Subject: AC servo motor for feed axes, 5,000 a year

Hello,

We supply feed-drive packages to machine tool and packaging machine builders, who fit them into their own machines. We need a three-phase AC servo motor for horizontal axes with ball screws, belts or gearboxes, some with oil up to the flange. We expect to take 5,000 a year and can pay about 900 euros each.

It must give 8 N m at stall, 6.9 N m at 3,000 rpm and 26 N m for short peaks. Our inverter has a 600 V link, supplies up to 400 V, and gives 8 A continuously and 25 A at peak. Finishing cuts need smooth running at a few rpm. No brake is needed.

The mount is IEC FF165: spigot 130 j6 and 3.5 mm high, four 11 mm holes on a 165 mm circle. The shaft end is 32 k6 x 58 with a 10 x 8 x 45 key and an M12 centre thread. Our cables have a size 1.5 power plug (M40 x 1.5) and a 17-pin M23 signal plug. Both must leave to the rear. The inverter reads 2,048 sine and cosine periods at 1 Vpp, with commutation tracks, and a KTY84 temperature sensor.

Behind the flange there is 250 mm without the plugs. The body must fit a 175 mm square, and nothing may stand more than 145 mm above the shaft's axis. One fitter lifts it, so 14 kg at most.

A belt may pull 1,000 N at the middle of the shaft end, and the bearings should last 20,000 hours at 3,000 rpm. Coolant and swarf are everywhere: IP67 with the plugs on, and no fan. Air is up to 40 °C at work and down to -20 °C in store. A fitter must be able to change the encoder with the motor on the machine.

I understand you turn, mill, grind, cut gears, press, weld, wind and assemble in house, and buy castings, forgings, extrusions, mouldings, sintered parts, heat treatment and coatings from regular suppliers.

Regards

## Design

## What the axis asks for

6.9 N m at 314 rad/s is 2.2 kW. The shaft's worst case is the 1,000 N belt pull, 29 mm ahead of the flange, together with 26 N m. All heat has to leave through the skin and the flange, because there is no fan. The flange, shaft end and plugs are fixed; everything between them is mine.

## Enough torque in 250 mm

An induction motor would save the magnets. With a rotor gap of 88 mm diameter and 50 mm length, 8 N m means a shear of 13 kPa. A fanless induction motor holds roughly half of that, so it needs a stack about 50 mm longer. That makes the motor some 270 mm long, over the limit. I take a permanent-magnet rotor.

Eight poles keep the stator's yoke at 8.6 mm. Four poles would carry twice the flux each and need 17 mm, which adds about 1.5 kg of stator steel and uses nearly all the mass margin.

The neodymium tiles are 3.5 mm thick and should give 1 mWb a pole, or 0.71 T over 28 x 50 mm. Each phase has six coils of 32 turns, 192 in all. That gives about 94 V per 1,000 rpm, so 282 V at rated speed, which leaves room below 400 V. Warm, I expect just under 1.4 N m/A, so 8 N m takes 5.8 A.

Each phase holds 0.4 kg of copper, about 51 m of two parallel 0.75 mm wires, or 1.46 ohm hot. The loss at stall is 3 x 5.8² x 1.46 = 147 W. The skin is about 0.15 m², and at 14 W/m²K it runs 70 K above the air, so at 110 °C. At 3,000 rpm iron losses come on top, and the flange must carry off part of the heat. A hand burns on such a housing at once, so the machine needs a wide-meshed guard that stands well clear of the motor, as a close one would hold in heat and swarf, and a fitter must let it cool before opening it.

## A square body on a 165 mm bolt circle

A round FF165 plate is usually 200 mm across and breaks the 175 mm limit. A 155 mm square with the bolts on its diagonals fits.

A cast pot could hold stator and rear bearing in one piece. Over 160 mm of depth, one degree of draft adds 2.8 mm to the wall, and it needs the largest die in the motor. A sawn extrusion of 6063 aluminium has no draft, and its die forms the four screw channels and eight hollows at no cost per piece. So the body is an extruded housing between two cast shields, with a cover behind. In iron, the same walls would bring the motor to about 19 kg.

Four M6 x 120 screws tie the shields together. They go in through the flange holes: their 10 mm heads pass the 11 mm holes and seat at the far end of the corner pockets. This needs no further corner space, but the body can only be opened off the machine. Between flange and screw head 34 mm remain, enough to enter a hexagon bolt M10 x 25 with its washer.

## Holding the stack, smoothing the rotor

The stator is 100 sheets of 0.5 mm, welded and shrunk into the housing with 0.22 mm of interference. Aluminium outgrows steel here by 0.0016 mm/K, so about 0.08 mm is left at 110 °C. I estimate that this holds 700 N m, so no pin is needed. At -20 °C the housing should bear about 110 MPa, which 6063-T6 stands, as it yields at 160 MPa or more.

36 slots and eight poles cog every 5 degrees. The rotor is therefore four packets, each turned 1.25 degrees against the next. One sheet with four keyways serves all four packets. A tile pulls outward with only 35 N at 3,000 rpm; glue and a glass bandage hold it. The gap over the bandage is 0.95 mm.

## The shaft under a belt

The bearings' middles are 126 mm apart, and the belt pulls 54.5 mm ahead of the front one. That one carries 1,000 x 180.5 / 126 = 1,430 N. A 6207, rated about 25.5 kN, reaches 31,000 hours at 3,000 rpm. A lighter 6007 would stay under 10,000.

The front bearing locates the shaft, clamped by a steel retainer. The rear 6205 slides in its seat, since aluminium and steel part by about 0.13 mm over that span when hot. A wave spring takes up its play, and an O-ring keeps its outer ring from creeping. In the C45 shaft, bending at the 33 mm circlip groove is 46 N m / 3,530 mm³ = 13 MPa. With a notch factor of 4 and the 26 N m on top it stays under 60 MPa, against some 250 MPa that C45 bears in rotating bending, so the standard shaft end sets the size.

## Processes that suit 5,000 a year

The front shield has a 12 mm flange beside a 4.5 mm web. Pressure casting tends to leave pores in such a flange, so it is gravity die-cast in A356. Rear shield, cover and power hood have walls of mostly 3 to 4 mm and are pressure die-cast in A380. The signal elbow, with its narrow passages, is die-cast in zinc.

Rotor sheets are stamped from the discs that fall out of the stator sheets, so they use no steel of their own. The balancing plates and retainer are stamped too. The shaft and its seal sleeve are turned and ground, and the cover's gasket is die-cut. Bearings, encoder, magnets, wire, insulation, the other seals, receptacles and screws are bought.

## Coolant outside, cables to the rear

An FKM lip seal runs on a hardened 42 mm sleeve at 6.6 m/s, its spring side toward the driven machine, so gearbox oil wets it. On a belt drive it has only its grease. O-rings seal both housing joints, hood, elbow and receptacles; bonded seals lie under the retainer's screws; and a gasket under the cover is squeezed from 2 to 1.5 mm by metal stops.

The power receptacle sits 26 mm above the housing, so a 46 mm plug nut clears the rear shield's roof by 1 mm. The signal elbow stands 45 mm aside, clear of that nut. Three leads rise from the coil ends through a grommet to their pins, and the earth lead is screwed to the housing. The encoder's harness drops through the roof and plugs into its board. The temperature sensor's pair passes a grommet in the rear shield's web and plugs in there too.

## Assembly and encoder change

The wound stator goes into the housing at 150 °C. The rotor, with its bearings and the front shield, is guided in from the front against the magnets' pull. Rear shield, tie screws, shaft seal, hood, encoder, elbow and cover follow.

To change the encoder, a fitter takes off the cover's four screws, pulls two plugs, slackens the expanding ring and removes the centre screw. An M6 screw then jacks the encoder off its taper. The new one must be aligned to the winding's voltage.

## Check against the brief

- **Flange, shaft end, plugs, encoder signals, sensor:** met, with a spigot 130 j6 x 3.5, four 11 mm holes on 165 mm, a shaft end 32 k6 x 58 with 10 x 8 x 45 key and M12, M40 and 17-pin M23 receptacles to the rear, 2,048 periods at 1 Vpp with commutation tracks, and a KTY84.
- **8, 6.9 and 26 N m within 8 and 25 A:** to be tested. I expect 5.8, 5.6 and 22 A; heat at rated speed and saturation at peak are the doubts. The iron losses, the flange's share of the heat and the teeth's flux at 22 A have to be worked out before release.
- **Smooth running:** to be tested.
- **Length:** met, 222 of 250 mm, to the signal receptacle's end.
- **Body:** met, 155 of 175 mm wide, with the rear roof 2 mm higher.
- **Height above the axis:** met, 128.5 of 145 mm.
- **Mass:** met, 12.35 of 14 kg.
- **1,000 N belt pull:** met, by the shaft's stress above.
- **20,000 hours:** met for fatigue, at 31,000. The grease's life in hot bearings is to be tested. Ordinary grease loses half its life with every 15 K above 70 °C, so 20,000 hours at 110 °C would take 127,000 at 70 °C, more than it has; both bearings need a high-temperature grease.
- **IP67:** to be tested, above all the lip without oil. If that wears or leaks, belt drives need a PTFE lip, which the model doesn't have.
- **No fan, no brake:** met. The shaft turns freely without power.
- **40 °C at work, -20 °C in store:** to be tested, with the shrink fit gauged at both ends.
- **Encoder change on the machine:** missed where the machine leaves only the 250 mm. The encoder and its long screws come out rearward and need 70 mm behind the cover and some 10 mm more for the hand, where 29 mm remain; with that room cleared, it can be done. A question for the buyer: can the machines clear about 300 mm behind the flange for the change, or must I look for a shorter encoder? The model that follows has neither the new grease nor another encoder yet, and both the grease and this answer hold up its release; the guard comes with the machine.
- **900 euros:** not costed; I still need suppliers' prices at 5,000 a year, above all for encoder and magnets. The extruded housing, the die castings and the rotor sheets from scrap discs serve it.

design.py (build123d, millimetres) builds the pieces and their assembly, and ends with product, the parts list, where each made piece names the folder of its shop programs. Its other words: bodies: what moves as one, the first standing still; joins: how the copies of a body hold; joints: a tree, each at 0 in the pose drawn; cables: drawn only; order: each copy with the way it comes from, and how far; show: about six seconds of the product at work; stands: false if it is held, hung or bolted down; mounted: what a wall, door or bench holds; in_place: wound, tied or threaded where it sits; carries: the load of its use; yearly: how many are made in a year; spec: the ratings, loads, sizes and flows of such a product; drives: what moves each axis; tools: tool points with their payload. Part 1 of 3:

FILE: design.py
"""AC servo motor, frame 155: eight poles, 8 N m at stall, 6.9 N m at 3,000 rpm, with sin/cos encoder.

Every piece is drawn with Z along the shaft, toward the drive end, and Y up.
A profile is a list of (radius, z).
"""
import math

from build123d import *


# Body
FRAME, CORNER, EDGE_R = 155, 17, 1.5
AXIS_HEIGHT = FRAME / 2
FRONT_L, HOUSING_L, REAR_L, COVER_L = 61, 100, 49, 9.5
SWING_R = 102  # a circle that clears the corners
STOCK, FRONT_STOCK = 0.6, 1.2  # left for machining on the pressure die castings, and on the poured front shield
SEAM = 0.6  # bevel on the shields where they meet their neighbours
DIAGONALS, QUARTERS = (45, 135, 225, 315), (0, 90, 180, 270)
TAP_DRILL = {2.5: 2.05, 4: 3.3, 5: 4.2, 6: 5, 8: 6.8, 12: 10.2, 20: 19, 36: 34.5}
PITCH = {2.5: 0.45, 4: 0.7, 5: 0.8, 6: 1, 8: 1.25, 12: 1.75, 20: 1, 36: 1.5}
CLEARANCE = {2.5: 2.9, 4: 4.5, 5: 5.5, 6: 6.6}
TAP_LEAD = 2  # pitches at a tap's tip that cut no full thread

# Flange: IEC 60072 FF165, spigot 130 j6
FLANGE_T, BOLT_R, BOLT_D, BOLT_CHAMFER = 12, 82.5, 11, 0.6
SPIGOT_D, SPIGOT_H = 130, 3.5
RECESS_R, RECESS_DEPTH = 60.5, 10
PAD_ANGLES, PAD_SPAN, PAD_H = (90, 210, 330), 30, 0.8  # chucking pads inside the spigot
POCKET_END, POCKET_FLOOR, POCKET_SLOPE, SCALLOP_W, SCALLOP_DIP = 52, 73.5, 3, 11, 3
POCKET_R, WASHER_BLEND = 3, 1.5  # the blend behind the flange ends outside a washer ISO 7089 M10, 20 across
SEAL_HUB_R, SEAL_STEP_R, SEAL_STEP_Z, SEAL_RIM_R = 37.5, 34.5, -5.5, 33
EYE_M, EYE_DEPTH, EYE_MOUTH = 8, 13.5, 9  # full thread for eye bolts DIN 580, whose shank is 13 long
FRONT_EYE, REAR_EYE = (-18.5, -15.5), (38, -28)  # x and z in each shield
LABEL_D, LABEL_Z, FOIL_T = 20, -28, 0.2
PLATE_W, PLATE_H, PLATE_R = 70, 40, 3  # rating plate on the far side

# Registers between shields and housing
REGISTER_D, REGISTER_L, REGISTER_BORE, REGISTER_PLAY = 146, 6, 138, 0.06
REGISTER_STRETCH = 0.15  # the stack, shrunk in close behind it, widens the housing's front register by so much: that one is bored as much under size
CORD, GROOVE_DEPTH, GROOVE_W, GROOVE_Z = 1.5, 1.15, 2.15, 2.8
TIE_M, TIE_L, TIE_HOLE, TIE_THREAD = 6, 120, 7, 12

# Bearings: 6207 locates, 6205 floats
FRONT_BEARING, REAR_BEARING = (35, 72, 17), (25, 52, 15)
FRONT_BEARING_Z, REAR_BEARING_Z = -17, -144  # the faces toward the drive end
BEARING_GRIP, BEARING_SLIP = 0.01, 0.02  # shaft k5, floating seat H7
CREEP_GROOVE = 1.2  # an O-ring in the floating seat keeps the outer ring from creeping round when the shield is hot
RETAINER_R, RETAINER_M, RETAINER_SCREW_L, RETAINER_SEAT = 42, 6, 30, -13
RETAINER_BORE, SCREW_SEAL, SCREW_SEAL_BORE = 11.5, (8.25, 11, 1), 6.7  # a bonded seal lies under each head
RETAINER_T, RETAINER_OD, RETAINER_ID, RETAINER_EAR, RETAINER_GAP = 6, 82, 63, 8, 0.2
RETAINER_PILOT, RETAINER_PLAY = 1.5, 0.15  # a recess centres the retainer on the bearing's outer ring
SPRING_OD, SPRING_ID, SPRING_T, SPRING_H, SPRING_WAVES = 51.6, 43.5, 0.6, 2.4, 4
SPRING_BITE = 0.3  # it is drawn so far into its seat; free, it stands 3.5 high
CLIP_T, CLIP_GROOVE, CLIP_SLOT = 1.5, 33, 1.6  # DIN 471, 35 x 1.5
SEAL_D, SEAL_OD, SEAL_W, SEAL_Z = 42, 62, 7, -1
SEAL_GRIP, PRESS = 0.3, 0.05
SLEEVE_L = -FRONT_BEARING_Z - CLIP_T  # a hub that is drawn on bears through sleeve, circlip and inner ring on the shaft's shoulder

# Shaft: end DIN 748 32 k6 x 58, key DIN 6885 A 10 x 8 x 45, centre thread DIN 332 D M12
SHAFT_D, SHAFT_L, SHAFT_BLEND = 32, 58, 0.6
KEY_W, KEY_H, KEY_L, KEY_DEPTH, KEY_Z = 10, 8, 45, 5, 31
KEY_GRIP = 0.03  # keyways P9
CENTRE_M, CENTRE_DEPTH, CENTRE_MOUTH, CENTRE_BORE, CENTRE_BORE_L = 12, 28, 17, 13, 9.5
SHOULDER_D, SEAT_D, NECK_D, TAIL_D, TAIL_Z = 42, 38, 31, 22, -172
ROTOR_KEY, ROTOR_KEY_DEPTH = 6, 3.5  # a square key as long as the core clocks and drives the rotor's packets
TAPER_D, TAPER_L, TAPER_BORE_L = 10, 7.5, 15  # seat for a taper-shaft encoder 9.25, 1:10: mouth, depth of the gauge circle and whole depth
TAPER_TIP, TAPER_THREAD = 4.5, 22  # so far past the gauge circle reach the encoder's nose, and the thread for its screw

# Active parts
SHEET_T, SHEETS, CORE_Z = 0.5, 100, -68
CORE_L = SHEET_T * SHEETS
STATOR_D, STATOR_BORE, SLOTS, TOOTH_W, SLOT_MOUTH = 140, 88, 36, 4.4, 2
SLOT_TOP, SLOT_BOTTOM, SLOT_R = 45.6, 61.5, 1.2
WELD_NOTCHES, NOTCH_D = 6, 4
# The housing outgrows the stack by 0.0016 a kelvin. At 110 C, 0.08 of this fit is left, which holds 700 N m;
# at -20 C the housing's wall bears 110 MPa. At 150 C it takes the cold stack with 0.2 of play.
SHRINK_FIT = 0.22
LINER_T, LINER_OUT, WEDGE_T, WEDGE_LEG = 0.25, 2.5, 0.35, 2.5  # the wedge is a channel whose legs lap the liner
TIERS = {"U": (48.4, 54.4), "V": (54.8, 60.3), "W": (60.7, 65.7)}  # each phase's coil ends, from radius to radius
PAPER_T, PAPER_OUT, LEG_SPAN = 0.4, 1.5, 9.2  # phase paper between them; a coil's leg spreads over so many degrees
FIRST_SLOT, COILS = {"U": 4, "V": 16, "W": 10}, ((0, 4), (5, 8), (9, 13))  # the pattern comes twice
LEG_H, OVERHANG = 10, 23
ROTOR_D, POLES, ROTOR_HOLE_R, ROTOR_HOLE_D = 78, 8, 27.5, 10
MAGNET_T, MAGNET_SPAN, MAGNET_ROWS, STAGGER, BOND, BANDAGE_T = 3.5, 38, 4, 1.25, 0.05, 0.5
NIB_H, NIB_PLAY, INDEX_R, INDEX_D = 1, 0.15, 25, 3  # nibs between the poles place the magnets; a hole marks the sheet's first keyway
BALANCE_D, BALANCE_T, BALANCE_HOLES, BALANCE_HOLE_R, BALANCE_HOLE_D = 85, 4, 12, 33, 5
BALANCE_BORE = SEAT_D + PRESS - 0.09  # half of this fit is left at 120 C

# Housing
HOUSING_WALL, VOID_R, TOP_STOCK = 3.5, 1.5, 0.5
WINDOW_Z, WINDOW_Y = -76.5, 71.5  # the leads' hole, and the floor of its counterbore
EARTH_AT, EARTH_M, LOCK_WASHER = (17.5, -63), 4, (4.6, 7, 1.2)

# Rear shield and cover
REAR_DRAFT, ROOF_H, COVER_ROOF_H = 0.7, 2, 1.8  # both stand higher than the housing, between the same bevels
REAR_WALL, WEB_T, WEB_HOLE = 4, 4.5, 40
ENCODER_BORE, ENCODER_BOSS_END = 65, -29
GROMMET_AT = (-42, 28)
HARNESS_HOLE, HARNESS_HOLE_L = 18, 11  # the encoder's plug, 16.6 over its corners, drops through the roof
COVER_W, COVER_WALL, COVER_M, COVER_SCREW_L = 153.8, 3, 5, 16
COVER_SCREW, COVER_SEAT, COVER_BORE = (47.5, 68.5), -4.1, 10.5
PILOT_D, PILOT_L, PILOT_ROOM, RIB_R = 146.4, 4.2, 0.5, 66  # four ribs centre the pilot, whose end stays clear of them
GASKET_T, GASKET_GAP = 2, 1.5
# The cover lands on a stop round each screw, which sets the gasket's squeeze. The gasket seals round the stop, on its boss
STOP_D, STOP_HOLE, STOP_BOSS_R = 8, 8.4, 6

# Power hood with a size 1.5 (M40 x 1.5) receptacle
HOOD_Z, HOOD_W, HOOD_BASE_H, HOOD_R, HOOD_AXIS, HOOD_FOOT = -115, 84, 9.5, 25, 26, 26  # a plug's nut of 46 clears the roof by 1
HOOD_WALL, HOOD_FRONT, HOOD_BACK, HOOD_ROOM_R = 3.5, 6, 7, 3.5
HOOD_CORE_PINS = (59, 65)  # so far apart, four core pins thin the base's corners outside the O-ring
HOOD_SCREW, HOOD_M, HOOD_SCREW_L, HOOD_SEAT, HOOD_BORE = 36, 4, 12, 5.2, 8.5
# The hood sits metal on metal, over an O-ring in the housing's milled top: width, length and corner of the groove's middle line
HOOD_TRACK, HOOD_CORD, HOOD_GROOVE_W, HOOD_GROOVE_DEPTH = (50.5, 77.5, 6.5), 2, 2.7, 1.5
POWER_M, POWER_D, POWER_OUT, POWER_PIN_R = 36, 40, 16.5, 7

# Signal elbow with a 17-pin M23 x 1 receptacle
ELBOW_X, ELBOW_Z = -45, -191.5
ELBOW_W, ELBOW_H, ELBOW_FLANGE, ELBOW_FLANGE_T = 23, 30, 25.5, 3
ELBOW_AXIS, ELBOW_NOSE, ELBOW_RING_D, ELBOW_NECK_D = 18.3, 19.5, 25, 22
ELBOW_SCREW, ELBOW_M, ELBOW_SCREW_L, ELBOW_SEAT, ELBOW_NOTCH_D = 10, 2.5, 8, 2.7, 6
ELBOW_BORE, ELBOW_SOCKET_L, ELBOW_LEAD_IN = 16, 5.5, 0.4
FUNNEL_D, FUNNEL_L, ELBOW_HOLE = 15, 3, 11.4  # open behind all pins, it gathers their cores between the screws' notches
ELBOW_SLEEVE, ELBOW_SLEEVE_IN = (15, 17, 18), 7  # it hangs in the column and lines the roof's hole
SIGNAL_M, SIGNAL_THREAD, SIGNAL_NOSE = 20, 4, ELBOW_SOCKET_L - GROOVE_DEPTH
SIGNAL_D, SIGNAL_OUT = 23, 11

# Encoder
ENCODER_D, ENCODER_L, ENCODER_RING_L, ENCODER_NOSE = 53, 41.3, 14.3, 13.7
ENCODER_M, ENCODER_SCREW_L, ENCODER_SCREW_OUT = 5, 50, 15
BACK_OFF_M, BACK_OFF_L = 6, 12  # with the centre screw out, an M6 x 70 in this thread jacks the encoder off its taper
BOARD_Z, BOARD_T = -29, 1.6

# Phase leads, encoder harness and sensor pair
LEAD_D, HARNESS_D, CORE_D, PAIR_D = 2.6, 5, 0.8, 2.4
LEAD_GROMMET, SIGNAL_GROMMET, GROMMET_PANEL, GROMMET_LIP = (20, 15, 25), (12, 8, 16), 3, 2  # hole, bore and flange

# Stations along the shaft, from the flange face
HOUSING_Z = -FRONT_L
REAR_Z = HOUSING_Z - HOUSING_L
COVER_Z = REAR_Z - REAR_L - GASKET_GAP
CORE_END = CORE_Z - CORE_L
RETAINER_Z = FRONT_BEARING_Z - FRONT_BEARING[2]
SPRING_Z = REAR_BEARING_Z - REAR_BEARING[2] - SPRING_H
TAPER_IN = TAPER_L + TAPER_TIP
ENCODER_Z = TAIL_Z + TAPER_IN - ENCODER_NOSE
SEAT_Z, SEAT_END = CORE_Z + BALANCE_T, CORE_END - BALANCE_T - 2
MAGNET_R = ROTOR_D / 2 + BOND
MAGNET_L = CORE_L / MAGNET_ROWS
CORE_MIDDLE = CORE_Z - CORE_L / 2
POLE_PITCH, PACKET = 360 / POLES, SHEETS // MAGNET_ROWS
# Each ring of magnets sits on a packet of sheets, which takes the key in another of its four keyways: that staggers the rings.
ROTOR_KEYWAYS = [POLE_PITCH / 2 + quarter - (row - (MAGNET_ROWS - 1) / 2) * STAGGER for row, quarter in enumerate(QUARTERS)]
PACKET_TURNS = [90 - angle for angle in ROTOR_KEYWAYS]


def slope(degrees):
    return math.tan(math.radians(degrees))


def polar(radius, degrees):
    return radius * math.cos(math.radians(degrees)), radius * math.sin(math.radians(degrees))


def pinwheel(x, y):
    return [(x, y), (-y, x), (-x, -y), (y, -x)]


BOLTS = [polar(BOLT_R, a) for a in DIAGONALS]
RETAINER_SCREWS = pinwheel(RETAINER_R, 0)
COVER_SCREWS = pinwheel(*COVER_SCREW)
HOOD_SCREWS = pinwheel(HOOD_SCREW, HOOD_SCREW)
ELBOW_SCREWS = pinwheel(ELBOW_SCREW, ELBOW_SCREW)


def level(y):
    """A level plane at height y, facing up, whose second coordinate is -z."""
    return Plane((0, y, 0), (1, 0, 0), (0, 1, 0))


def outline(inset=0.0, roof=0.0):
    """The corners of the body's section: a square with four bevels. roof lifts its top between the upper two."""
    half = FRAME / 2 - inset
    flat = FRAME / 2 - CORNER - inset * slope(22.5)
    return [(half, flat), (flat - roof, half + roof), (roof - flat, half + roof), (-half, flat),
            (-half, -flat), (-flat, -half), (flat, -half), (half, -flat)]


def on_skin(point):
    """Whether a point lies on the body's outer faces."""
    x, y = abs(point.X), abs(point.Y)
    return max(x, y) > FRAME / 2 - 0.5 or x + y > FRAME - CORNER - 0.5


def octagon(z, inset=0.0, radius=EDGE_R, roof=0.0):
    with BuildSketch(Plane.XY.offset(z)) as section:
        Polygon(*outline(inset, roof), align=None)
        fillet(section.vertices(), radius)
    return section.sketch


def half_section(profile, plane=Plane.XZ):
    """A closed profile to revolve. A third number at a corner rounds it."""
    with BuildSketch(plane) as section:
        Polygon(*[point[:2] for point in profile], align=None)
        for r, z, *radius in profile:
            if radius:
                fillet(section.vertices().sort_by_distance((r, z, 0))[0], radius[0])
    return section.sketch


def outside_of(profile, z):
    """What the lathe takes off outside a profile that starts at the free end; z lies clear beyond that end."""
    return half_section([(profile[0][0], z), *profile, (FRAME, profile[-1][1]), (FRAME, z)])


def inside_of(profile, z):
    """What the lathe takes out inside a profile that starts at the free end; z lies clear beyond that end."""
    return half_section([(profile[0][0], z), *profile, (0, profile[-1][1]), (0, z)])


def tap_depths(size, thread):
    """How deep the tap's tip runs and how deep the drill goes for so much full thread."""
    tip = thread + TAP_LEAD * PITCH[size]
    return tip, tip + 1.6 * PITCH[size]


def tapped(size, thread):
    """A blind tapped hole along -Z: the tap's way at the major diameter, then the tap drill with its point."""
    core, (tip, deep) = TAP_DRILL[size] / 2, tap_depths(size, thread)
    with BuildPart() as hole:
        revolve(half_section([(0, 1), (size / 2, 1), (size / 2, -tip), (core, -tip), (core, -deep), (0, -deep - core * slope(20))]), Axis.Z)
    return hole.part


def eye_hole():
    """The countersunk thread for a lifting eye."""
    with BuildPart() as hole:
        add(tapped(EYE_M, EYE_DEPTH))
        revolve(half_section([(0, 1), (EYE_MOUTH / 2 + 1, 1), (0, -EYE_MOUTH / 2)]), Axis.Z)
    return hole.part


def boss(z0, z1, radius, draft=2):
    """A cast boss on the axis, rising from z0 to z1, where it has that radius."""
    with BuildPart() as cone:
        revolve(half_section([(0, z0), (radius + abs(z1 - z0) * slope(draft), z0), (radius, z1), (0, z1)]), Axis.Z)
    return cone.part


def hub(z0, z1, radius, blend=1.5):
    """A boss with a blend at its root on the floor z0."""
    root, under = radius + abs(z1 - z0) * slope(2), z0 - math.copysign(1, z1 - z0)
    with BuildPart() as cone:
        revolve(half_section([(0, under), (root + blend, under), (root + blend, z0), (root, z0, blend), (radius, z1), (0, z1)]), Axis.Z)
    return cone.part


def rib(r0, r1, z0, z1, width, draft=2):
    """A cast rib along X from r0 to r1, rising from z0 to z1, where it has that width."""
    root = width / 2 + abs(z1 - z0) * slope(draft)
    with BuildPart() as wall:
        extrude(half_section([(-root, z0), (root, z0), (width / 2, z1), (-width / 2, z1)], Plane.YZ.offset(r0)), r1 - r0, dir=(1, 0, 0))
    return wall.part


def register(face, way):
    """The turned spigot of a shield with its joint face, from the free end; way is the direction it points."""
    r, end = (REGISTER_D - REGISTER_PLAY) / 2, face + way * REGISTER_L
    return [(REGISTER_BORE / 2 - 2, end), (r - 0.6, end), (r, end - way), (r, face), (SWING_R, face)]


def ring_groove(face, way):
    """The O-ring's groove in a register: floor radius and both flanks."""
    middle = face + way * GROOVE_Z
    return REGISTER_D / 2 - GROOVE_DEPTH, middle - GROOVE_W / 2, middle + GROOVE_W / 2


def groove_section(floor, z0, z1):
    return half_section([(floor, z0), (floor + 3, z0), (floor + 3, z1), (floor, z1)])


# ---------------------------------------------------------------- front shield
HUB_END = RETAINER_Z + RETAINER_PILOT + RETAINER_GAP
FRONT_WEB = -RECESS_DEPTH - 4.5
SEAL_FLOOR, SEAL_LIP_R = SEAL_Z - SEAL_W, 29
FLANGE_PROFILE = [(RECESS_R - 3, SPIGOT_H), (SPIGOT_D / 2 - 0.5, SPIGOT_H), (SPIGOT_D / 2, SPIGOT_H - 0.5), (SPIGOT_D / 2, 0), (SWING_R, 0)]
SEAL_PROFILE = [(SEAL_OD / 2 + 0.4, SEAL_Z), (SEAL_OD / 2, SEAL_Z - 1), (SEAL_OD / 2, SEAL_FLOOR), (SEAL_LIP_R - 2, SEAL_FLOOR)]
FRONT_HUB_PROFILE = [(RETAINER_R + 9, HUB_END), (FRONT_BEARING[1] / 2 + 0.6, HUB_END), (FRONT_BEARING[1] / 2, HUB_END + 1),
                     (FRONT_BEARING[1] / 2, FRONT_BEARING_Z), (SEAL_OD / 2 + 1, FRONT_BEARING_Z), (SEAL_LIP_R, FRONT_BEARING_Z + 3), (SEAL_LIP_R, SEAL_FLOOR + 2)]


def corner_pocket():
    """The room for a flange bolt and its key, as the slide that leaves along +X forms it. Its floor dips under the bolt's head."""
    floor = [(0, -50), (0, -SCALLOP_W, 18), (-SCALLOP_DIP, 0, 14), (0, SCALLOP_W, 18), (0, 50), (35, 50), (35, -50)]
    with BuildPart() as pocket:
        extrude(half_section(floor, Plane(Pos(POCKET_FLOOR, 0, -FLANGE_T) * Rot(0, -POCKET_SLOPE, 0))), POCKET_END, both=True)
        extrude(half_section([(60, -FLANGE_T - 0.3), (100, 0.5 - FLANGE_T), (100, 0.2 - POCKET_END), (60, 1.1 - POCKET_END)]), 60, both=True, mode=Mode.INTERSECT)
        for z, radius in ((-FLANGE_T, WASHER_BLEND), (-POCKET_END, POCKET_R)):
            fillet(pocket.edges().filter_by(lambda e: e.center().X < BOLT_R and abs(e.center().Z - z) < 2), radius)
    return pocket.part


def front_casting():
    """The front shield as it leaves the die, without sprue and risers."""
    stock = FRONT_STOCK
    face, end, top = -FRONT_L - stock, -FRONT_L - REGISTER_L - stock, SPIGOT_H + stock
    spigot, ring, room = SPIGOT_D / 2 + stock, REGISTER_D / 2 + stock, REGISTER_BORE / 2
    seat, hub_end = FRONT_BEARING[1] / 2, HUB_END - stock
    with BuildPart() as casting:
        extrude(octagon(stock), -FRONT_L - stock)
        chamfer(casting.edges().group_by(Axis.Z)[0], SEAM)
        extrude(casting.faces().sort_by(Axis.Z)[0], stock)
        with PolarLocations(0, 4, DIAGONALS[0]):
            add(corner_pocket(), mode=Mode.SUBTRACT)
        rims = [e for e in casting.edges().filter_by_position(Axis.Z, -POCKET_END, -FLANGE_T) if on_skin(e.center())]
        fillet(rims, 1)
        revolve(half_section([(0, top), (spigot - 0.2, top), (spigot, stock, 1.6), (spigot + 3, stock), (spigot + 3, 0), (0, 0)]), Axis.Z)
        revolve(half_section([(0, face + 1), (ring + 2, face + 1), (ring + 2, face), (ring + 0.1, face, 1.6), (ring - 0.1, end), (0, end)]), Axis.Z)
        # recess in the flange, round the seal's stepped hub
        revolve(half_section([(RECESS_R, top), (RECESS_R - 1, -RECESS_DEPTH, 1.6), (SEAL_HUB_R, -RECESS_DEPTH, 1.6), (SEAL_STEP_R, SEAL_STEP_Z, 0.5),
                              (SEAL_RIM_R + 0.2, SEAL_STEP_Z, 0.5), (SEAL_RIM_R, SEAL_Z, 1), (0, SEAL_Z), (0, top)]), Axis.Z, mode=Mode.SUBTRACT)
        for angle in PAD_ANGLES:
            pad = [(RECESS_R + 1, top), (RECESS_R - PAD_H, top), (RECESS_R - PAD_H - 1, -RECESS_DEPTH - 1), (RECESS_R + 1, -RECESS_DEPTH - 1)]
            revolve(half_section(pad, Plane.XZ.rotated((0, 0, angle - PAD_SPAN / 2))), Axis.Z, PAD_SPAN)
        # room for the coil ends, bearing hub, screw bosses and ribs
        revolve(half_section([(room, end), (room - 1.3, FRONT_WEB, 3), (seat + 5.2, FRONT_WEB, 3), (seat + 4.4, hub_end), (0, hub_end), (0, end)]), Axis.Z, mode=Mode.SUBTRACT)
        with Locations(*RETAINER_SCREWS):
            add(boss(FRONT_WEB + 1, hub_end, 6.2))
        with PolarLocations(0, 8):
            add(rib(seat + 3, room + 0.5, FRONT_WEB + 1, hub_end + 5, 3))
        with Locations(Location((FRONT_EYE[0], room - 7), 90)):
            add(boss(FRONT_WEB + 1, FRONT_EYE[1] - 7, 6.5, 3))
            add(rib(0, 7, FRONT_WEB + 1, FRONT_EYE[1] - 7, 12.6, 3))
        revolve(half_section([(0, hub_end), (seat - stock, hub_end), (seat - stock - 0.7, FRONT_BEARING_Z - stock, 1.6), (SEAL_OD / 2, FRONT_BEARING_Z - stock), (SEAL_LIP_R - stock, FRONT_BEARING_Z + 2.2),
                              (SEAL_LIP_R - stock - 0.3, SEAL_FLOOR + stock), (SEAL_OD / 2 - stock - 0.3, SEAL_FLOOR + stock, 1.6), (SEAL_OD / 2 - stock, SEAL_Z), (0, SEAL_Z)]), Axis.Z, mode=Mode.SUBTRACT)
    return casting.part


def make_front_shield():
    with BuildPart() as shield:
        add(front_casting())
        revolve(outside_of(FLANGE_PROFILE, 10), Axis.Z, mode=Mode.SUBTRACT)
        revolve(inside_of(SEAL_PROFILE, 10), Axis.Z, mode=Mode.SUBTRACT)
        revolve(outside_of(register(-FRONT_L, -1), -FRONT_L - 10), Axis.Z, mode=Mode.SUBTRACT)
        revolve(groove_section(*ring_groove(-FRONT_L, -1)), Axis.Z, mode=Mode.SUBTRACT)
        revolve(inside_of(FRONT_HUB_PROFILE, -FRONT_L), Axis.Z, mode=Mode.SUBTRACT)
        # the flange holes also let the tie screws in, and spot-face their seats
        with Locations(*BOLTS):
            CounterBoreHole(CLEARANCE[TIE_M] / 2, BOLT_D / 2, POCKET_END, FRONT_L + 1)
            Cone(BOLT_D / 2, BOLT_D / 2 + BOLT_CHAMFER, BOLT_CHAMFER, align=(Align.CENTER, Align.CENTER, Align.MAX), mode=Mode.SUBTRACT)
        with Locations(*RETAINER_SCREWS):
            CounterBoreHole(CLEARANCE[RETAINER_M] / 2, RETAINER_BORE / 2, -RETAINER_SEAT, 2 - HUB_END)
        with Locations(level(FRAME / 2)), Locations((FRONT_EYE[0], -FRONT_EYE[1])):
            add(eye_hole(), mode=Mode.SUBTRACT)
    return shield.part


# ---------------------------------------------------------------- housing
STATOR_STOP = CORE_END - HOUSING_Z
HOUSING_REGISTER = [(REGISTER_D / 2 + 0.6, 0), (REGISTER_D / 2, -1), (REGISTER_D / 2, -REGISTER_L - 0.3)]
HOUSING_FRONT_PROFILE = [*[(r - REGISTER_STRETCH / 2, z) for r, z in HOUSING_REGISTER], (STATOR_D / 2 + 0.4, -REGISTER_L - 0.3),
                         (STATOR_D / 2, -REGISTER_L - 1), (STATOR_D / 2, STATOR_STOP), (REGISTER_BORE / 2 - 1, STATOR_STOP)]
HOUSING_REAR_PROFILE = [(r, -HOUSING_L - z) for r, z in HOUSING_REGISTER] + [(REGISTER_BORE / 2 - 1, REGISTER_L + 0.3 - HOUSING_L)]
HOOD_THREAD, ROOF_THROUGH, LEAD_SEAT_D = 7.5, 14, LEAD_GROMMET[2] + 1


def housing_voids():
    """The eight voids of the extrusion, one to each side of a tie screw's channel."""
    top, inner = FRAME / 2 - HOUSING_WALL, HOOD_SCREW + 5
    void = [(inner, top), (59, top), (65, 68), (62, 65), (55.5, 65), (49, 58), (inner, 63.5)]
    return [[pinwheel(x, y)[k] for x, y in corners] for corners in (void, [(y, x) for x, y in void[::-1]]) for k in range(4)]


def housing_section():
    """As extruded, with stock on its top."""
    with BuildSketch() as section:
        add(octagon(0, roof=TOP_STOCK))
        Circle(REGISTER_BORE / 2, mode=Mode.SUBTRACT)
        for void in housing_voids():
            add(half_section([(x, y, VOID_R) for x, y in void], Plane.XY), mode=Mode.SUBTRACT)
        with Locations(*BOLTS):
            Circle(TIE_HOLE / 2, mode=Mode.SUBTRACT)
    return section.sketch


def make_housing():
    with BuildPart() as housing:
        extrude(housing_section(), -HOUSING_L)
        revolve(inside_of(HOUSING_FRONT_PROFILE, 1), Axis.Z, mode=Mode.SUBTRACT)
        revolve(inside_of(HOUSING_REAR_PROFILE, -HOUSING_L - 1), Axis.Z, mode=Mode.SUBTRACT)
        split(bisect_by=level(FRAME / 2), keep=Keep.BOTTOM)
        # under the hood: the O-ring's groove, the leads' way and the earth screw's thread
        width, length, corner = HOOD_TRACK
        with BuildSketch(level(FRAME / 2)):
            with Locations((0, HOUSING_Z - HOOD_Z)):
                for side, mode in ((HOOD_GROOVE_W, Mode.ADD), (-HOOD_GROOVE_W, Mode.SUBTRACT)):
                    RectangleRounded(width + side, length + side, corner + side / 2, mode=mode)
        extrude(amount=-HOOD_GROOVE_DEPTH, mode=Mode.SUBTRACT)
        with Locations(level(FRAME / 2)):
            with Locations((0, -WINDOW_Z)):
                CounterBoreHole(LEAD_GROMMET[0] / 2, LEAD_SEAT_D / 2, FRAME / 2 - WINDOW_Y, ROOF_THROUGH)
            with Locations((EARTH_AT[0], -EARTH_AT[1])):
                Hole(EARTH_M / 2, ROOF_THROUGH)
        with Locations(level(FRAME / 2)), Locations(*[(x, HOUSING_Z - HOOD_Z + y) for x, y in HOOD_SCREWS]):
            add(tapped(HOOD_M, HOOD_THREAD), mode=Mode.SUBTRACT)
    return housing.part


# ---------------------------------------------------------------- rear shield
REAR_HUB_END, SPRING_SEAT = REAR_BEARING_Z - REAR_Z + 1, SPRING_Z - REAR_Z
REAR_SEAT_R = (REAR_BEARING[1] + BEARING_SLIP) / 2
REAR_HUB_PROFILE = [(REAR_SEAT_R + 6, REAR_HUB_END), (REAR_SEAT_R + 0.6, REAR_HUB_END), (REAR_SEAT_R, REAR_HUB_END - 1), (REAR_SEAT_R, SPRING_SEAT), (WEB_HOLE / 2 - 1, SPRING_SEAT)]
ENCODER_PROFILE = [(ENCODER_BORE / 2 + 0.6, ENCODER_BOSS_END), (ENCODER_BORE / 2, ENCODER_BOSS_END + 1), (ENCODER_BORE / 2, -WEB_T - 5), (ENCODER_BORE / 2 - 2.5, -WEB_T - 2.5)]
STOP_Z = -REAR_L - GASKET_GAP
PILOT_FLOOR = STOP_Z + PILOT_L + PILOT_ROOM
PILOT_PROFILE = [(PILOT_D / 2 + 0.5, -REAR_L), (PILOT_D / 2 + 0.05, 0.45 - REAR_L), (PILOT_D / 2 + 0.05, PILOT_FLOOR), (RIB_R - 1, PILOT_FLOOR)]
ELBOW_AT, ROOF_Y = (ELBOW_X, REAR_Z - ELBOW_Z), FRAME / 2 + ROOF_H
COVER_THREAD, ELBOW_THREAD, GROMMET_SEAT_D = 13, 5.5, SIGNAL_GROMMET[2] + 2
CREEP_Z = REAR_BEARING_Z - REAR_BEARING[2] / 2 - REAR_Z
CREEP_FLANKS = (CREEP_Z - GROOVE_W / 2, CREEP_Z + GROOVE_W / 2)


def eye_core():
    """The side core that forms the lead for the lifting eye's thread."""
    return level(ROOF_Y) * Pos(REAR_EYE[0], -REAR_EYE[1]) * boss(2, -EYE_DEPTH - 1.5, 2.6, 2.7)


def rear_casting():
    """The rear shield as it leaves the die, without its gate."""
    end, top, ring = -REAR_L - STOCK, REGISTER_L + STOCK, REGISTER_D / 2 + STOCK
    inset, hub_end, mouth = REAR_L * slope(REAR_DRAFT), REAR_HUB_END + STOCK, ENCODER_BORE / 2
    with BuildPart() as casting:
        roof = ROOF_H + 0.3 + inset
        loft([octagon(STOCK, SEAM + STOCK, 1, roof), octagon(-SEAM, roof=roof), octagon(end, inset, roof=roof)], ruled=True)
        with BuildPart(mode=Mode.SUBTRACT) as room:
            loft([octagon(end, inset + REAR_WALL, 3), octagon(-WEB_T, inset + REAR_WALL + 1.1, 3)])
            fillet(room.edges().group_by(Axis.Z)[-1], 1)
        # bosses for the tie screws, the cover's screws and the lifting eye; ribs that centre the cover, and under the elbow's screws
        with Locations(*BOLTS):
            add(boss(1 - WEB_T, -TIE_THREAD - 7.5, 5.5, 3))
        with BuildSketch(Plane.XY.offset(1 - WEB_T)):
            with PolarLocations(RIB_R - 1, 4, DIAGONALS[0]):
                Rectangle(30.5, 5.8, align=(Align.MIN, Align.CENTER))
        extrude(amount=end + WEB_T - 1, taper=1.4)
        with Locations(*[Location(place, 90 + turn) for place, turn in zip(COVER_SCREWS, QUARTERS)]):
            add(boss(1 - WEB_T, end, STOP_BOSS_R, 1.4))
            add(rib(0, 6, 1 - WEB_T, end, 2 * STOP_BOSS_R - 0.2, 1.4))
            add(boss(end + 1, STOP_Z - STOCK, STOP_D / 2 + STOCK, 10))
        with Locations(Location((REAR_EYE[0], FRAME / 2 - 13.5), 90)):
            add(boss(1 - WEB_T, REAR_EYE[1] - 6.5, 6, 1.7))
            add(rib(0, 11.5, 1 - WEB_T, REAR_EYE[1] - 6.5, 11.8, 1.7))
        with Locations(*[Location((ELBOW_X + side, FRAME / 2 - 5.1), 90) for side in (-ELBOW_SCREW, ELBOW_SCREW)]):
            add(boss(1 - WEB_T, -ELBOW_AT[1] - ELBOW_SCREW - 2.5, 1.9, 1.5))
        # core pins keep the bosses' walls even
        with Locations(*BOLTS):
            add(boss(STOCK, -TIE_THREAD - 1, 1.75, 2.6), mode=Mode.SUBTRACT)
        with Locations(*COVER_SCREWS):
            add([boss(STOCK, STOP_Z + COVER_THREAD - 0.5, 3.45, 1.6), boss(STOP_Z - STOCK, STOP_Z - STOCK + 9, 1.55, 3.2)], mode=Mode.SUBTRACT)
        with Locations((REAR_EYE[0] - 0.5, FRAME / 2 - 8)):
            add(boss(STOCK, REAR_EYE[1] + 7, 2.9, 2.2), mode=Mode.SUBTRACT)
        add(eye_core(), mode=Mode.SUBTRACT)
        # register, bearing hub, encoder boss and ribs
        bore = REGISTER_BORE / 2
        revolve(half_section([(bore, top), (ring - 0.2, top), (ring + 0.1, STOCK, 0.8), (ring + 1, STOCK), (ring + 1, 0), (bore - 2, 0), (bore - 2, STOCK), (bore - 0.5, STOCK, 1.5)]), Axis.Z)
        add([hub(STOCK, hub_end, REAR_SEAT_R + 4), hub(-WEB_T, ENCODER_BOSS_END, mouth + 3.5)])
        with PolarLocations(0, 4):
            add(rib(mouth, FRAME / 2 - 2, 1 - WEB_T, -WEB_T - 10, 3))
        revolve(half_section([(0, hub_end), (REAR_SEAT_R - 0.3, hub_end), (REAR_SEAT_R - 1, SPRING_SEAT + STOCK, 0.8), (WEB_HOLE / 2 - 0.4, SPRING_SEAT + STOCK), (WEB_HOLE / 2 - 0.8, -WEB_T),
                              (mouth - 4.5, -WEB_T, 1), (mouth - 1.1, -WEB_T - 4), (mouth - 0.3, ENCODER_BOSS_END), (0, ENCODER_BOSS_END)]), Axis.Z, mode=Mode.SUBTRACT)
    return casting.part


def make_rear_shield():
    with BuildPart() as shield:
        add(rear_casting())
        revolve(outside_of(register(0, 1), 10), Axis.Z, mode=Mode.SUBTRACT)
        revolve(groove_section(*ring_groove(0, 1)), Axis.Z, mode=Mode.SUBTRACT)
        revolve(inside_of(REAR_HUB_PROFILE, REAR_HUB_END + 2), Axis.Z, mode=Mode.SUBTRACT)
        revolve(tube(2 * (REAR_SEAT_R + CREEP_GROOVE), REAR_BEARING[1] - 2, *CREEP_FLANKS), Axis.Z, mode=Mode.SUBTRACT)
        revolve(inside_of(ENCODER_PROFILE, -REAR_L), Axis.Z, mode=Mode.SUBTRACT)
        revolve(inside_of([(SWING_R, -REAR_L), *PILOT_PROFILE], STOP_Z - 2), Axis.Z, mode=Mode.SUBTRACT)
        with BuildSketch(Plane.XY.offset(-REAR_L)):  # the stops stay when the gasket's land is milled
            with Locations(*COVER_SCREWS):
                Circle(STOP_D / 2)
        extrude(amount=-GASKET_GAP)
        Hole(WEB_HOLE / 2, 2 * WEB_T)
        with Locations((*GROMMET_AT, STOCK)):
            CounterBoreHole(SIGNAL_GROMMET[0] / 2, GROMMET_SEAT_D / 2, STOCK + WEB_T - GROMMET_PANEL, 2 * WEB_T)
        with Locations(*BOLTS):
            add(tapped(TIE_M, TIE_THREAD), mode=Mode.SUBTRACT)
        with Locations(*[Location((x, y, STOP_Z), (180, 0, 0)) for x, y in COVER_SCREWS]):
            add(tapped(COVER_M, COVER_THREAD), mode=Mode.SUBTRACT)
        split(bisect_by=level(ROOF_Y), keep=Keep.BOTTOM)
        with Locations(level(ROOF_Y)), Locations((REAR_EYE[0], -REAR_EYE[1])):
            add(eye_hole(), mode=Mode.SUBTRACT)
        with Locations(level(ROOF_Y)), Locations(ELBOW_AT):
            Hole(HARNESS_HOLE / 2, HARNESS_HOLE_L)
            with Locations(*ELBOW_SCREWS):
                add(tapped(ELBOW_M, ELBOW_THREAD), mode=Mode.SUBTRACT)
    return shield.part


# ---------------------------------------------------------------- cover
COVER_INSET = (FRAME - COVER_W) / 2
COVER_PROFILE = [(RIB_R - 1, PILOT_L), (PILOT_D / 2 - 0.6, PILOT_L), (PILOT_D / 2 - 0.05, PILOT_L - 0.55), (PILOT_D / 2 - 0.05, 0), (SWING_R, 0)]


def cover_casting():
    """The cover as it leaves the die: a dish with a pilot ring, pockets in its corners and ribs inside."""
    floor, top, pilot, rim = COVER_WALL - COVER_L, PILOT_L + STOCK, PILOT_D / 2, COVER_W / 2 - COVER_WALL
    with BuildPart() as casting:
        loft([octagon(STOCK, COVER_INSET, 2.5, COVER_ROOF_H), octagon(-COVER_L, COVER_INSET + 0.3, 2.5, COVER_ROOF_H)])
        fillet(casting.edges().group_by(Axis.Z)[0], EDGE_R)
        add(boss(STOCK, top, pilot + 0.3, 3))
        ring = ENCODER_D / 2 + 6
        revolve(half_section([(0, top), (pilot - 2.2, top), (pilot - 2.9, floor, 1.5), (ring + 1.3, floor, 1), (ring + 1, floor + 3.5), (ring - 1, floor + 3.5),
                              (ring - 1.3, floor, 1), (0, floor)]), Axis.Z, mode=Mode.SUBTRACT)
        with PolarLocations(0, 8, 22.5):
            add(rib(ring, pilot - 1, floor - 1, floor + 3, 2, 6))
        with BuildSketch(Plane.XY.offset(floor - 1)):
            with PolarLocations(RIB_R - 0.5, 4, DIAGONALS[0]):
                Rectangle(pilot - RIB_R, 6, align=(Align.MIN, Align.CENTER))
        extrude(amount=top - floor + 1, taper=3.5)
        with BuildPart(mode=Mode.SUBTRACT) as pockets:
            with BuildSketch(Plane.XY.offset(STOCK)) as corners:
                add(octagon(0, FRAME / 2 - rim, 2.5))
                Circle(pilot + 0.8, mode=Mode.SUBTRACT)
                with PolarLocations(0, 4):
                    with Locations((0, rim)):
                        Rectangle(54, 20, mode=Mode.SUBTRACT)
                    with Locations(COVER_SCREW):
                        Rectangle(COVER_BORE + 4, 40, mode=Mode.SUBTRACT)
                fillet(corners.vertices().filter_by(lambda v: min(abs(v.X), abs(v.Y)) < 56), 1.6)
            extrude(amount=floor - STOCK, taper=4)
            fillet(pockets.edges().group_by(Axis.Z)[0], 0.8)
        with Locations(*COVER_SCREWS):
            add(boss(-COVER_L - 1, COVER_SEAT, COVER_BORE / 2 - 0.3, 5), mode=Mode.SUBTRACT)
        with Locations(*pinwheel(COVER_SCREW[0] + 2.5, COVER_SCREW[1] - 10)):
            add(boss(STOCK, floor + 1, 1.6, 4), mode=Mode.SUBTRACT)
    return casting.part


def make_cover():
    with BuildPart() as cover:
        add(cover_casting())
        revolve(outside_of(COVER_PROFILE, PILOT_L + 1), Axis.Z, mode=Mode.SUBTRACT)
        with Locations(*COVER_SCREWS):
            Hole(CLEARANCE[COVER_M] / 2, COVER_L)
    return cover.part


def cover_gasket_section():
    with BuildSketch() as section:
        add(octagon(0, COVER_INSET + GASKET_T - GASKET_GAP, 2.5, COVER_ROOF_H))  # squeezed, it bulges out to the cover's edge
        Circle(PILOT_D / 2, mode=Mode.SUBTRACT)
        with Locations(*COVER_SCREWS):
            Circle(STOP_HOLE / 2, mode=Mode.SUBTRACT)
    return section.sketch


def make_cover_gasket():
    with BuildPart() as gasket:
        extrude(cover_gasket_section(), GASKET_T)
    return gasket.part


# ---------------------------------------------------------------- power hood
HOOD_MOUTH = -HOOD_W / 2


def dome(radius, foot, y0):
    """The corners of an arch about the hood's axis whose flanks lean out to foot at y0."""
    lean = math.atan2(foot, HOOD_AXIS - y0) - math.asin(radius / math.hypot(foot, HOOD_AXIS - y0))
    x, y = radius * math.cos(lean), HOOD_AXIS + radius * math.sin(lean)
    return (foot, y0), (x, y), (0, HOOD_AXIS + radius), (-x, y), (-foot, y0)


def hood_room():
    """The room for the leads."""
    with BuildPart() as room:
        with BuildSketch(Plane.XY.offset(HOOD_MOUTH)):
            right, *crown, left = dome(HOOD_R - HOOD_WALL, HOOD_R - HOOD_WALL + 1, -STOCK)
            with BuildLine():
                ThreePointArc(*crown)
                Polyline(crown[2], left, right, crown[0])
            make_face()
        extrude(amount=HOOD_W)
        split(bisect_by=Plane((0, -STOCK, HOOD_W / 2 - HOOD_FRONT), z_dir=(0, -slope(1.4), -1)))
        split(bisect_by=Plane((0, -STOCK, HOOD_MOUTH + HOOD_BACK), z_dir=(0, -slope(1.4), 1)))
        fillet(room.edges().filter_by(lambda e: e.center().Y > 0 and abs(e.center().Z) > HOOD_W / 4), HOOD_ROOM_R)
    return room.part


def hood_mouth():
    """The cored hole that is opened and tapped for the receptacle."""
    return Pos(0, HOOD_AXIS) * boss(HOOD_MOUTH, HOOD_MOUTH + HOOD_BACK + 2, TAP_DRILL[POWER_M] / 2 - 0.9, 3.5)


def hood_casting():
    half = HOOD_W / 2
    with BuildPart() as casting:
        with BuildSketch(Plane.XY.offset(-half)) as section:
            right, *crown, left = dome(HOOD_R, HOOD_FOOT, HOOD_BASE_H)
            with BuildLine():
                ThreePointArc(*crown)
                Polyline(crown[2], left, (0.3 - half, HOOD_BASE_H), (-half, -STOCK), (half, -STOCK), (half - 0.3, HOOD_BASE_H), right, crown[0])
            make_face()
            fillet(section.vertices().filter_by_position(Axis.Y, HOOD_BASE_H - 0.1, HOOD_BASE_H + 0.1), 2)
        extrude(amount=HOOD_W)
        split(bisect_by=Plane((0, -STOCK, half), z_dir=(0, -slope(1), -1)))
        ends = casting.faces().sort_by(Axis.Z)
        fillet([e for f in (ends[0], ends[-1]) for e in f.edges() if e.center().Y > 0], EDGE_R)
        add([hood_room(), hood_mouth()], mode=Mode.SUBTRACT)
        with BuildPart(mode=Mode.SUBTRACT) as pockets:  # they keep the base's walls even
            with BuildSketch(level(-STOCK)):
                with GridLocations(2 * HOOD_SCREW - 6, 0, 2, 1):
                    RectangleRounded(10, 2 * HOOD_SCREW - 16, 3)
            extrude(amount=HOOD_BASE_H + STOCK - HOOD_WALL, taper=4)
            fillet(pockets.edges().group_by(Axis.Y)[-1], 1.5)
        with Locations(level(0)), GridLocations(*HOOD_CORE_PINS, 2, 2):
            add(boss(-STOCK, HOOD_SEAT, 1.3, 4), mode=Mode.SUBTRACT)
        with Locations(level(HOOD_BASE_H)), Locations(*HOOD_SCREWS):
            add(boss(1, HOOD_SEAT + STOCK - HOOD_BASE_H, HOOD_BORE / 2 - 0.8, 5), mode=Mode.SUBTRACT)
    return casting.part


def make_power_hood():
    with BuildPart() as hood:
        add(hood_casting())
        split(bisect_by=level(0))
        with Locations(level(HOOD_BASE_H)), Locations(*HOOD_SCREWS):
            CounterBoreHole(CLEARANCE[HOOD_M] / 2, HOOD_BORE / 2, HOOD_BASE_H - HOOD_SEAT, HOOD_BASE_H + 2)
        with Locations((0, HOOD_AXIS, HOOD_MOUTH)):
            Hole(POWER_M / 2, HOOD_BACK + 3)
    return hood.part


# ---------------------------------------------------------------- signal elbow
ELBOW_RING_OD = 22


def elbow_passages():
    """The two cores that meet inside the elbow, the upright one with the O-ring's seat."""
    bore, seat, socket, step = ELBOW_BORE / 2, ELBOW_RING_OD / 2, TAP_DRILL[SIGNAL_M] / 2 - 0.3, ELBOW_SOCKET_L - 0.3 - ELBOW_NOSE
    with BuildPart() as column:
        revolve(half_section([(0, 0), (seat + 0.1, 0), (seat, GROOVE_DEPTH), (bore + 0.4, GROOVE_DEPTH), (bore - 0.2, ELBOW_H - 2.7, 2), (0, ELBOW_H - 2.7)], Plane.XY), Axis.Y)
    with BuildPart() as nose:
        revolve(half_section([(0, -ELBOW_NOSE), (socket, -ELBOW_NOSE), (socket - 0.25, step), (FUNNEL_D / 2, step), (ELBOW_HOLE / 2, step + FUNNEL_L, 3),
                              (ELBOW_HOLE / 2 - 0.3, -3), (0, -3)]), Axis.Z)
    return column.part, Pos(0, ELBOW_AXIS) * nose.part

def elbow_casting():
    """A fluted column on a square flange, with a nose to the rear. The die parts in the middle plane."""
    half, flange, flute = ELBOW_W / 2, ELBOW_FLANGE / 2, 8
    ring = ELBOW_NOSE - 5.5
    with BuildPart() as casting:
        with BuildSketch(Plane.YZ):
            Polygon((-1, -half), (ELBOW_H, -half), (ELBOW_H, half), (-1, half), align=None)
        extrude(amount=half, both=True, taper=1.5)
        with BuildSketch(level(-1)):
            with Locations(*pinwheel(half + 2.1, half + 2.1)):
                Circle(flute)
        extrude(amount=ELBOW_H + 2, mode=Mode.SUBTRACT)
        with BuildPart() as foot:
            with BuildSketch(Plane.YZ):
                Polygon((-1, -flange), (ELBOW_FLANGE_T + 0.2, -flange), (ELBOW_FLANGE_T + 0.2, flange), (-1, flange), align=None)
            extrude(amount=flange, both=True, taper=1)
            fillet(foot.edges().filter_by(lambda e: abs(e.center().X) > flange - 0.1 and abs(e.center().Z) > half), 2.5)
        split(bisect_by=level(0))
        with Locations((0, ELBOW_AXIS)):
            with BuildPart(mode=Mode.PRIVATE) as nose:
                revolve(half_section([(0, -2), (ELBOW_NECK_D / 2, -2), (ELBOW_NECK_D / 2, -ring + 1), (ELBOW_RING_D / 2, -ring - 0.3), (ELBOW_RING_D / 2, 0.8 - ELBOW_NOSE),
                                      (ELBOW_RING_D / 2 - 0.8, -ELBOW_NOSE), (0, -ELBOW_NOSE)]), Axis.Z)
            add(nose.part)
        add(elbow_passages(), mode=Mode.SUBTRACT)
    return casting.part


def make_signal_elbow():
    with BuildPart() as elbow:
        add(elbow_casting())
        with Locations(level(ELBOW_H)), Locations(*ELBOW_SCREWS):
            CounterBoreHole(CLEARANCE[ELBOW_M] / 2, ELBOW_NOTCH_D / 2, ELBOW_H - ELBOW_SEAT, ELBOW_H + 1)
        with Locations(Location((0, ELBOW_AXIS, -ELBOW_NOSE), (180, 0, 0))):
            CounterSinkHole(SIGNAL_M / 2, SIGNAL_M / 2 + ELBOW_LEAD_IN, SIGNAL_THREAD, 90)
            Hole(TAP_DRILL[SIGNAL_M] / 2, ELBOW_SOCKET_L)
    return elbow.part


# ---------------------------------------------------------------- shaft and rotor
JOURNAL_R, REAR_JOURNAL_R = (FRONT_BEARING[0] + BEARING_GRIP) / 2, (REAR_BEARING[0] + BEARING_GRIP) / 2
END_R, SEAT_R = (SHAFT_D + BEARING_GRIP) / 2, (SEAT_D + PRESS) / 2
JOURNAL_END = REAR_BEARING_Z - REAR_BEARING[2] - 1
CLIP_Z = FRONT_BEARING_Z
ENCODER_THREAD = TAPER_L + TAPER_THREAD


def drive_end_profile(stock=0.0):
    """From the tip to the rotor's shoulder; stock stays on the faces that are ground."""
    return [(END_R - 1.2, SHAFT_L), (END_R + stock, SHAFT_L - 1.2 - stock), (END_R + stock, 0, SHAFT_BLEND), (JOURNAL_R - 0.5, 0), (JOURNAL_R + stock, -0.5 - stock),
            (JOURNAL_R + stock, RETAINER_Z), (SHOULDER_D / 2 - 0.5, RETAINER_Z), (SHOULDER_D / 2, RETAINER_Z - 0.5), (SHOULDER_D / 2, SEAT_Z)]


def rear_end_profile(stock=0.0):
    """From the encoder's end to the rotor's shoulder."""
    return [(TAIL_D / 2 - 0.5, TAIL_Z), (TAIL_D / 2, TAIL_Z + 0.5), (TAIL_D / 2, JOURNAL_END), (REAR_JOURNAL_R - 0.6, JOURNAL_END), (REAR_JOURNAL_R + stock, JOURNAL_END + 0.6 + stock),
            (REAR_JOURNAL_R + stock, REAR_BEARING_Z), (NECK_D / 2 - 0.5, REAR_BEARING_Z), (NECK_D / 2, REAR_BEARING_Z + 0.5), (NECK_D / 2, SEAT_END),
            (SEAT_R - 0.8, SEAT_END), (SEAT_R + stock, SEAT_END + 0.8 + stock), (SEAT_R + stock, SEAT_Z)]


TAPER_PROFILE = [(TAPER_D / 2, TAIL_Z), (TAPER_D / 2 - TAPER_BORE_L / 20, TAIL_Z + TAPER_BORE_L)]


def make_shaft():
    with BuildPart() as shaft:
        revolve(half_section([(0, SHAFT_L), *drive_end_profile(), *rear_end_profile()[::-1], (0, TAIL_Z)]), Axis.Z)
        revolve(groove_section(CLIP_GROOVE / 2, CLIP_Z, CLIP_Z + CLIP_SLOT), Axis.Z, mode=Mode.SUBTRACT)
        with Locations((0, 0, SHAFT_L)):
            add(tapped(CENTRE_M, CENTRE_DEPTH), mode=Mode.SUBTRACT)
            Hole(CENTRE_BORE / 2, CENTRE_BORE_L)
            Cone(CENTRE_M / 2, CENTRE_MOUTH / 2, (CENTRE_MOUTH - CENTRE_M) / 2 / slope(30), align=(Align.CENTER, Align.CENTER, Align.MAX), mode=Mode.SUBTRACT)
        with Locations(Location((0, 0, TAIL_Z), (180, 0, 0))):
            add(tapped(ENCODER_M, ENCODER_THREAD), mode=Mode.SUBTRACT)
        revolve(inside_of(TAPER_PROFILE, TAIL_Z - 1), Axis.Z, mode=Mode.SUBTRACT)
        with BuildSketch(level(SHAFT_D / 2 - KEY_DEPTH)):
            with Locations((0, -KEY_Z)):
                SlotOverall(KEY_L, KEY_W - KEY_GRIP, rotation=90)
        extrude(amount=KEY_H, mode=Mode.SUBTRACT)
        with BuildSketch(level(SEAT_D / 2 - ROTOR_KEY_DEPTH)):
            with Locations((0, -CORE_MIDDLE)):
                SlotOverall(CORE_L, ROTOR_KEY - KEY_GRIP, rotation=90)
        extrude(amount=KEY_H, mode=Mode.SUBTRACT)
    return shaft.part


def sleeve_profile(stock=0.0):
    """Outside, then bore, both from the outer face."""
    out, bore = SEAL_D / 2 + stock, JOURNAL_R - PRESS / 2 - stock
    return ([(out - 0.5 - stock, 0), (out, -1.2), (out, -SLEEVE_L)], [(bore + 0.3 + stock, 0), (bore, -0.3 - stock), (bore, 0.5 + stock - SLEEVE_L), (bore + 0.5 + stock, -SLEEVE_L)])


def make_seal_sleeve():
    outside, bore = sleeve_profile()
    with BuildPart() as sleeve:
        revolve(half_section(outside + bore[::-1]), Axis.Z)
    return sleeve.part


def rotor_bore():
    """The rotor sheet's bore, with a keyway for each ring of magnets."""
    reach = SEAT_D / 2 - ROTOR_KEY_DEPTH + ROTOR_KEY + 0.3
    with BuildSketch() as bore:
        Circle(SEAT_D / 2)
        with Locations(*[Location(polar(reach, angle), angle) for angle in ROTOR_KEYWAYS]):
            RectangleRounded(ROTOR_KEY, ROTOR_KEY + 0.05, 0.4, align=(Align.MAX, Align.CENTER))
    return bore.sketch


def rotor_outline():
    """The magnets' beds, and between them the nibs, whose crests carry the packet's weld seams."""
    half = (POLE_PITCH - MAGNET_SPAN) / 2 - math.degrees(NIB_PLAY / MAGNET_R)
    root, crest = ROTOR_D / 2 - NIB_H, ROTOR_D / 2 + NIB_H
    nib = half_section([polar(root, -half), (*polar(crest, -half), 0.3), (*polar(crest, half), 0.3), polar(root, half)], Plane.XY)
    with BuildSketch() as section:
        Circle(ROTOR_D / 2)
        with PolarLocations(0, POLES, POLE_PITCH / 2):
            add(nib)
    return section.sketch


ROTOR_HOLES = [(ROTOR_HOLE_D, *polar(ROTOR_HOLE_R, k * POLE_PITCH)) for k in range(POLES)]  # under the poles' middles, where little flux runs
ROTOR_HOLES += [(INDEX_D, *polar(INDEX_R, -POLE_PITCH / 2))]


def make_rotor_sheet():
    with BuildPart() as sheet:
        with BuildSketch():
            add(rotor_outline())
            add(rotor_bore(), mode=Mode.SUBTRACT)
            for d, x, y in ROTOR_HOLES:
                with Locations((x, y)):
                    Circle(d / 2, mode=Mode.SUBTRACT)
        extrude(amount=SHEET_T)
    return sheet.part


def make_balancing_plate():
    with BuildPart() as plate:
        Cylinder(BALANCE_D / 2, BALANCE_T, align=(Align.CENTER, Align.CENTER, Align.MIN))
        with Locations((0, 0, BALANCE_T)):
            CounterSinkHole(BALANCE_BORE / 2, BALANCE_BORE / 2 + 0.5, BALANCE_T, 90)
        with PolarLocations(BALANCE_HOLE_R, BALANCE_HOLES):  # for balancing putty
            Hole(BALANCE_HOLE_D / 2, BALANCE_T)
    return plate.part


def retainer_outline():
    with BuildSketch() as section:
        Circle(RETAINER_OD / 2)
        with Locations(*RETAINER_SCREWS):
            Circle(RETAINER_EAR)
        fillet(section.vertices().filter_by(lambda v: min(abs(v.X), abs(v.Y)) > 1), 6)
    return section.sketch


RETAINER_SEAT_R = (FRONT_BEARING[1] + RETAINER_PLAY) / 2
RETAINER_PROFILE = [(RETAINER_SEAT_R + 0.4, RETAINER_T), (RETAINER_SEAT_R, RETAINER_T - 0.4), (RETAINER_SEAT_R, RETAINER_T - RETAINER_PILOT), (RETAINER_ID / 2 - 1, RETAINER_T - RETAINER_PILOT)]


def make_bearing_retainer():
    with BuildPart() as retainer:
        extrude(retainer_outline(), RETAINER_T)
        Hole(RETAINER_ID / 2, RETAINER_T)
        revolve(inside_of(RETAINER_PROFILE, RETAINER_T + 1), Axis.Z, mode=Mode.SUBTRACT)
        with Locations(*RETAINER_SCREWS):
            Hole(RETAINER_M / 2, RETAINER_T)
    return retainer.part


def make_magnet():
    with BuildPart() as magnet:
        tile = [(MAGNET_R, 0.05), (MAGNET_R + MAGNET_T, 0.05), (MAGNET_R + MAGNET_T, MAGNET_L - 0.05), (MAGNET_R, MAGNET_L - 0.05)]
        revolve(half_section(tile, Plane.XZ.rotated((0, 0, -MAGNET_SPAN / 2))), Axis.Z, MAGNET_SPAN)
    return magnet.part


def tube(outer, inner, z0, z1):
    return half_section([(inner / 2, z0), (outer / 2, z0), (outer / 2, z1), (inner / 2, z1)])


def make_bandage():
    inner = 2 * (MAGNET_R + MAGNET_T)
    with BuildPart() as bandage:
        revolve(tube(inner + 2 * BANDAGE_T, inner, 0, CORE_L), Axis.Z)
    return bandage.part


# ---------------------------------------------------------------- stator
SLOT_PITCH = 360 / SLOTS


def slot_half(x, inset=0.0):
    """Half the width of the slot on the X axis, between parallel teeth."""
    return x * slope(SLOT_PITCH / 2) - (TOOTH_W / 2 + inset) / math.cos(math.radians(SLOT_PITCH / 2))


def slot_corners(top, inset=0.0):
    bottom, radius = SLOT_BOTTOM - inset, SLOT_R - inset
    return [(top, -slot_half(top, inset)), (bottom, -slot_half(bottom, inset), radius), (bottom, slot_half(bottom, inset), radius), (top, slot_half(top, inset))]


def slot_punch():
    mouth = [(STATOR_BORE / 2 - 1, SLOT_MOUTH / 2), (SLOT_TOP - 0.7, SLOT_MOUTH / 2)]
    return [(x, -y) for x, y in mouth] + slot_corners(SLOT_TOP) + mouth[::-1]


def stator_outline():
    with BuildSketch() as section:
        Circle((STATOR_D + SHRINK_FIT) / 2)
        with PolarLocations(STATOR_D / 2 + 0.8, WELD_NOTCHES, SLOT_PITCH / 2):  # the stack's weld seams lie in these
            Circle(NOTCH_D / 2, mode=Mode.SUBTRACT)
    return section.sketch


def make_stator_sheet():
    with BuildPart() as sheet:
        with BuildSketch():
            add(stator_outline())
            Circle(STATOR_BORE / 2, mode=Mode.SUBTRACT)
            with PolarLocations(0, SLOTS):
                add(half_section(slot_punch(), Plane.XY), mode=Mode.SUBTRACT)
        extrude(amount=SHEET_T)
    return sheet.part


def make_slot_liner():
    with BuildPart() as liner:
        with BuildSketch():
            add(half_section(slot_corners(SLOT_TOP), Plane.XY))
            add(half_section(slot_corners(SLOT_TOP - 1, LINER_T), Plane.XY), mode=Mode.SUBTRACT)
        extrude(amount=CORE_L / 2 + LINER_OUT, both=True)
    return liner.part


def wedge_section():
    """A channel that shuts the slot's mouth; its legs lie inside the liner."""
    tip = SLOT_TOP + WEDGE_LEG
    half = [(x, slot_half(x, inset)) for x, inset in ((SLOT_TOP, LINER_T), (tip, LINER_T), (tip, LINER_T + WEDGE_T), (SLOT_TOP + WEDGE_T, LINER_T + WEDGE_T))]
    return half_section(half + [(x, -y) for x, y in half[::-1]], Plane.XY)


def make_slot_wedge():
    with BuildPart() as wedge:
        extrude(wedge_section(), CORE_L / 2 + LINER_OUT, both=True)
    return wedge.part


ARCH_Z = CORE_L / 2 + LEG_H
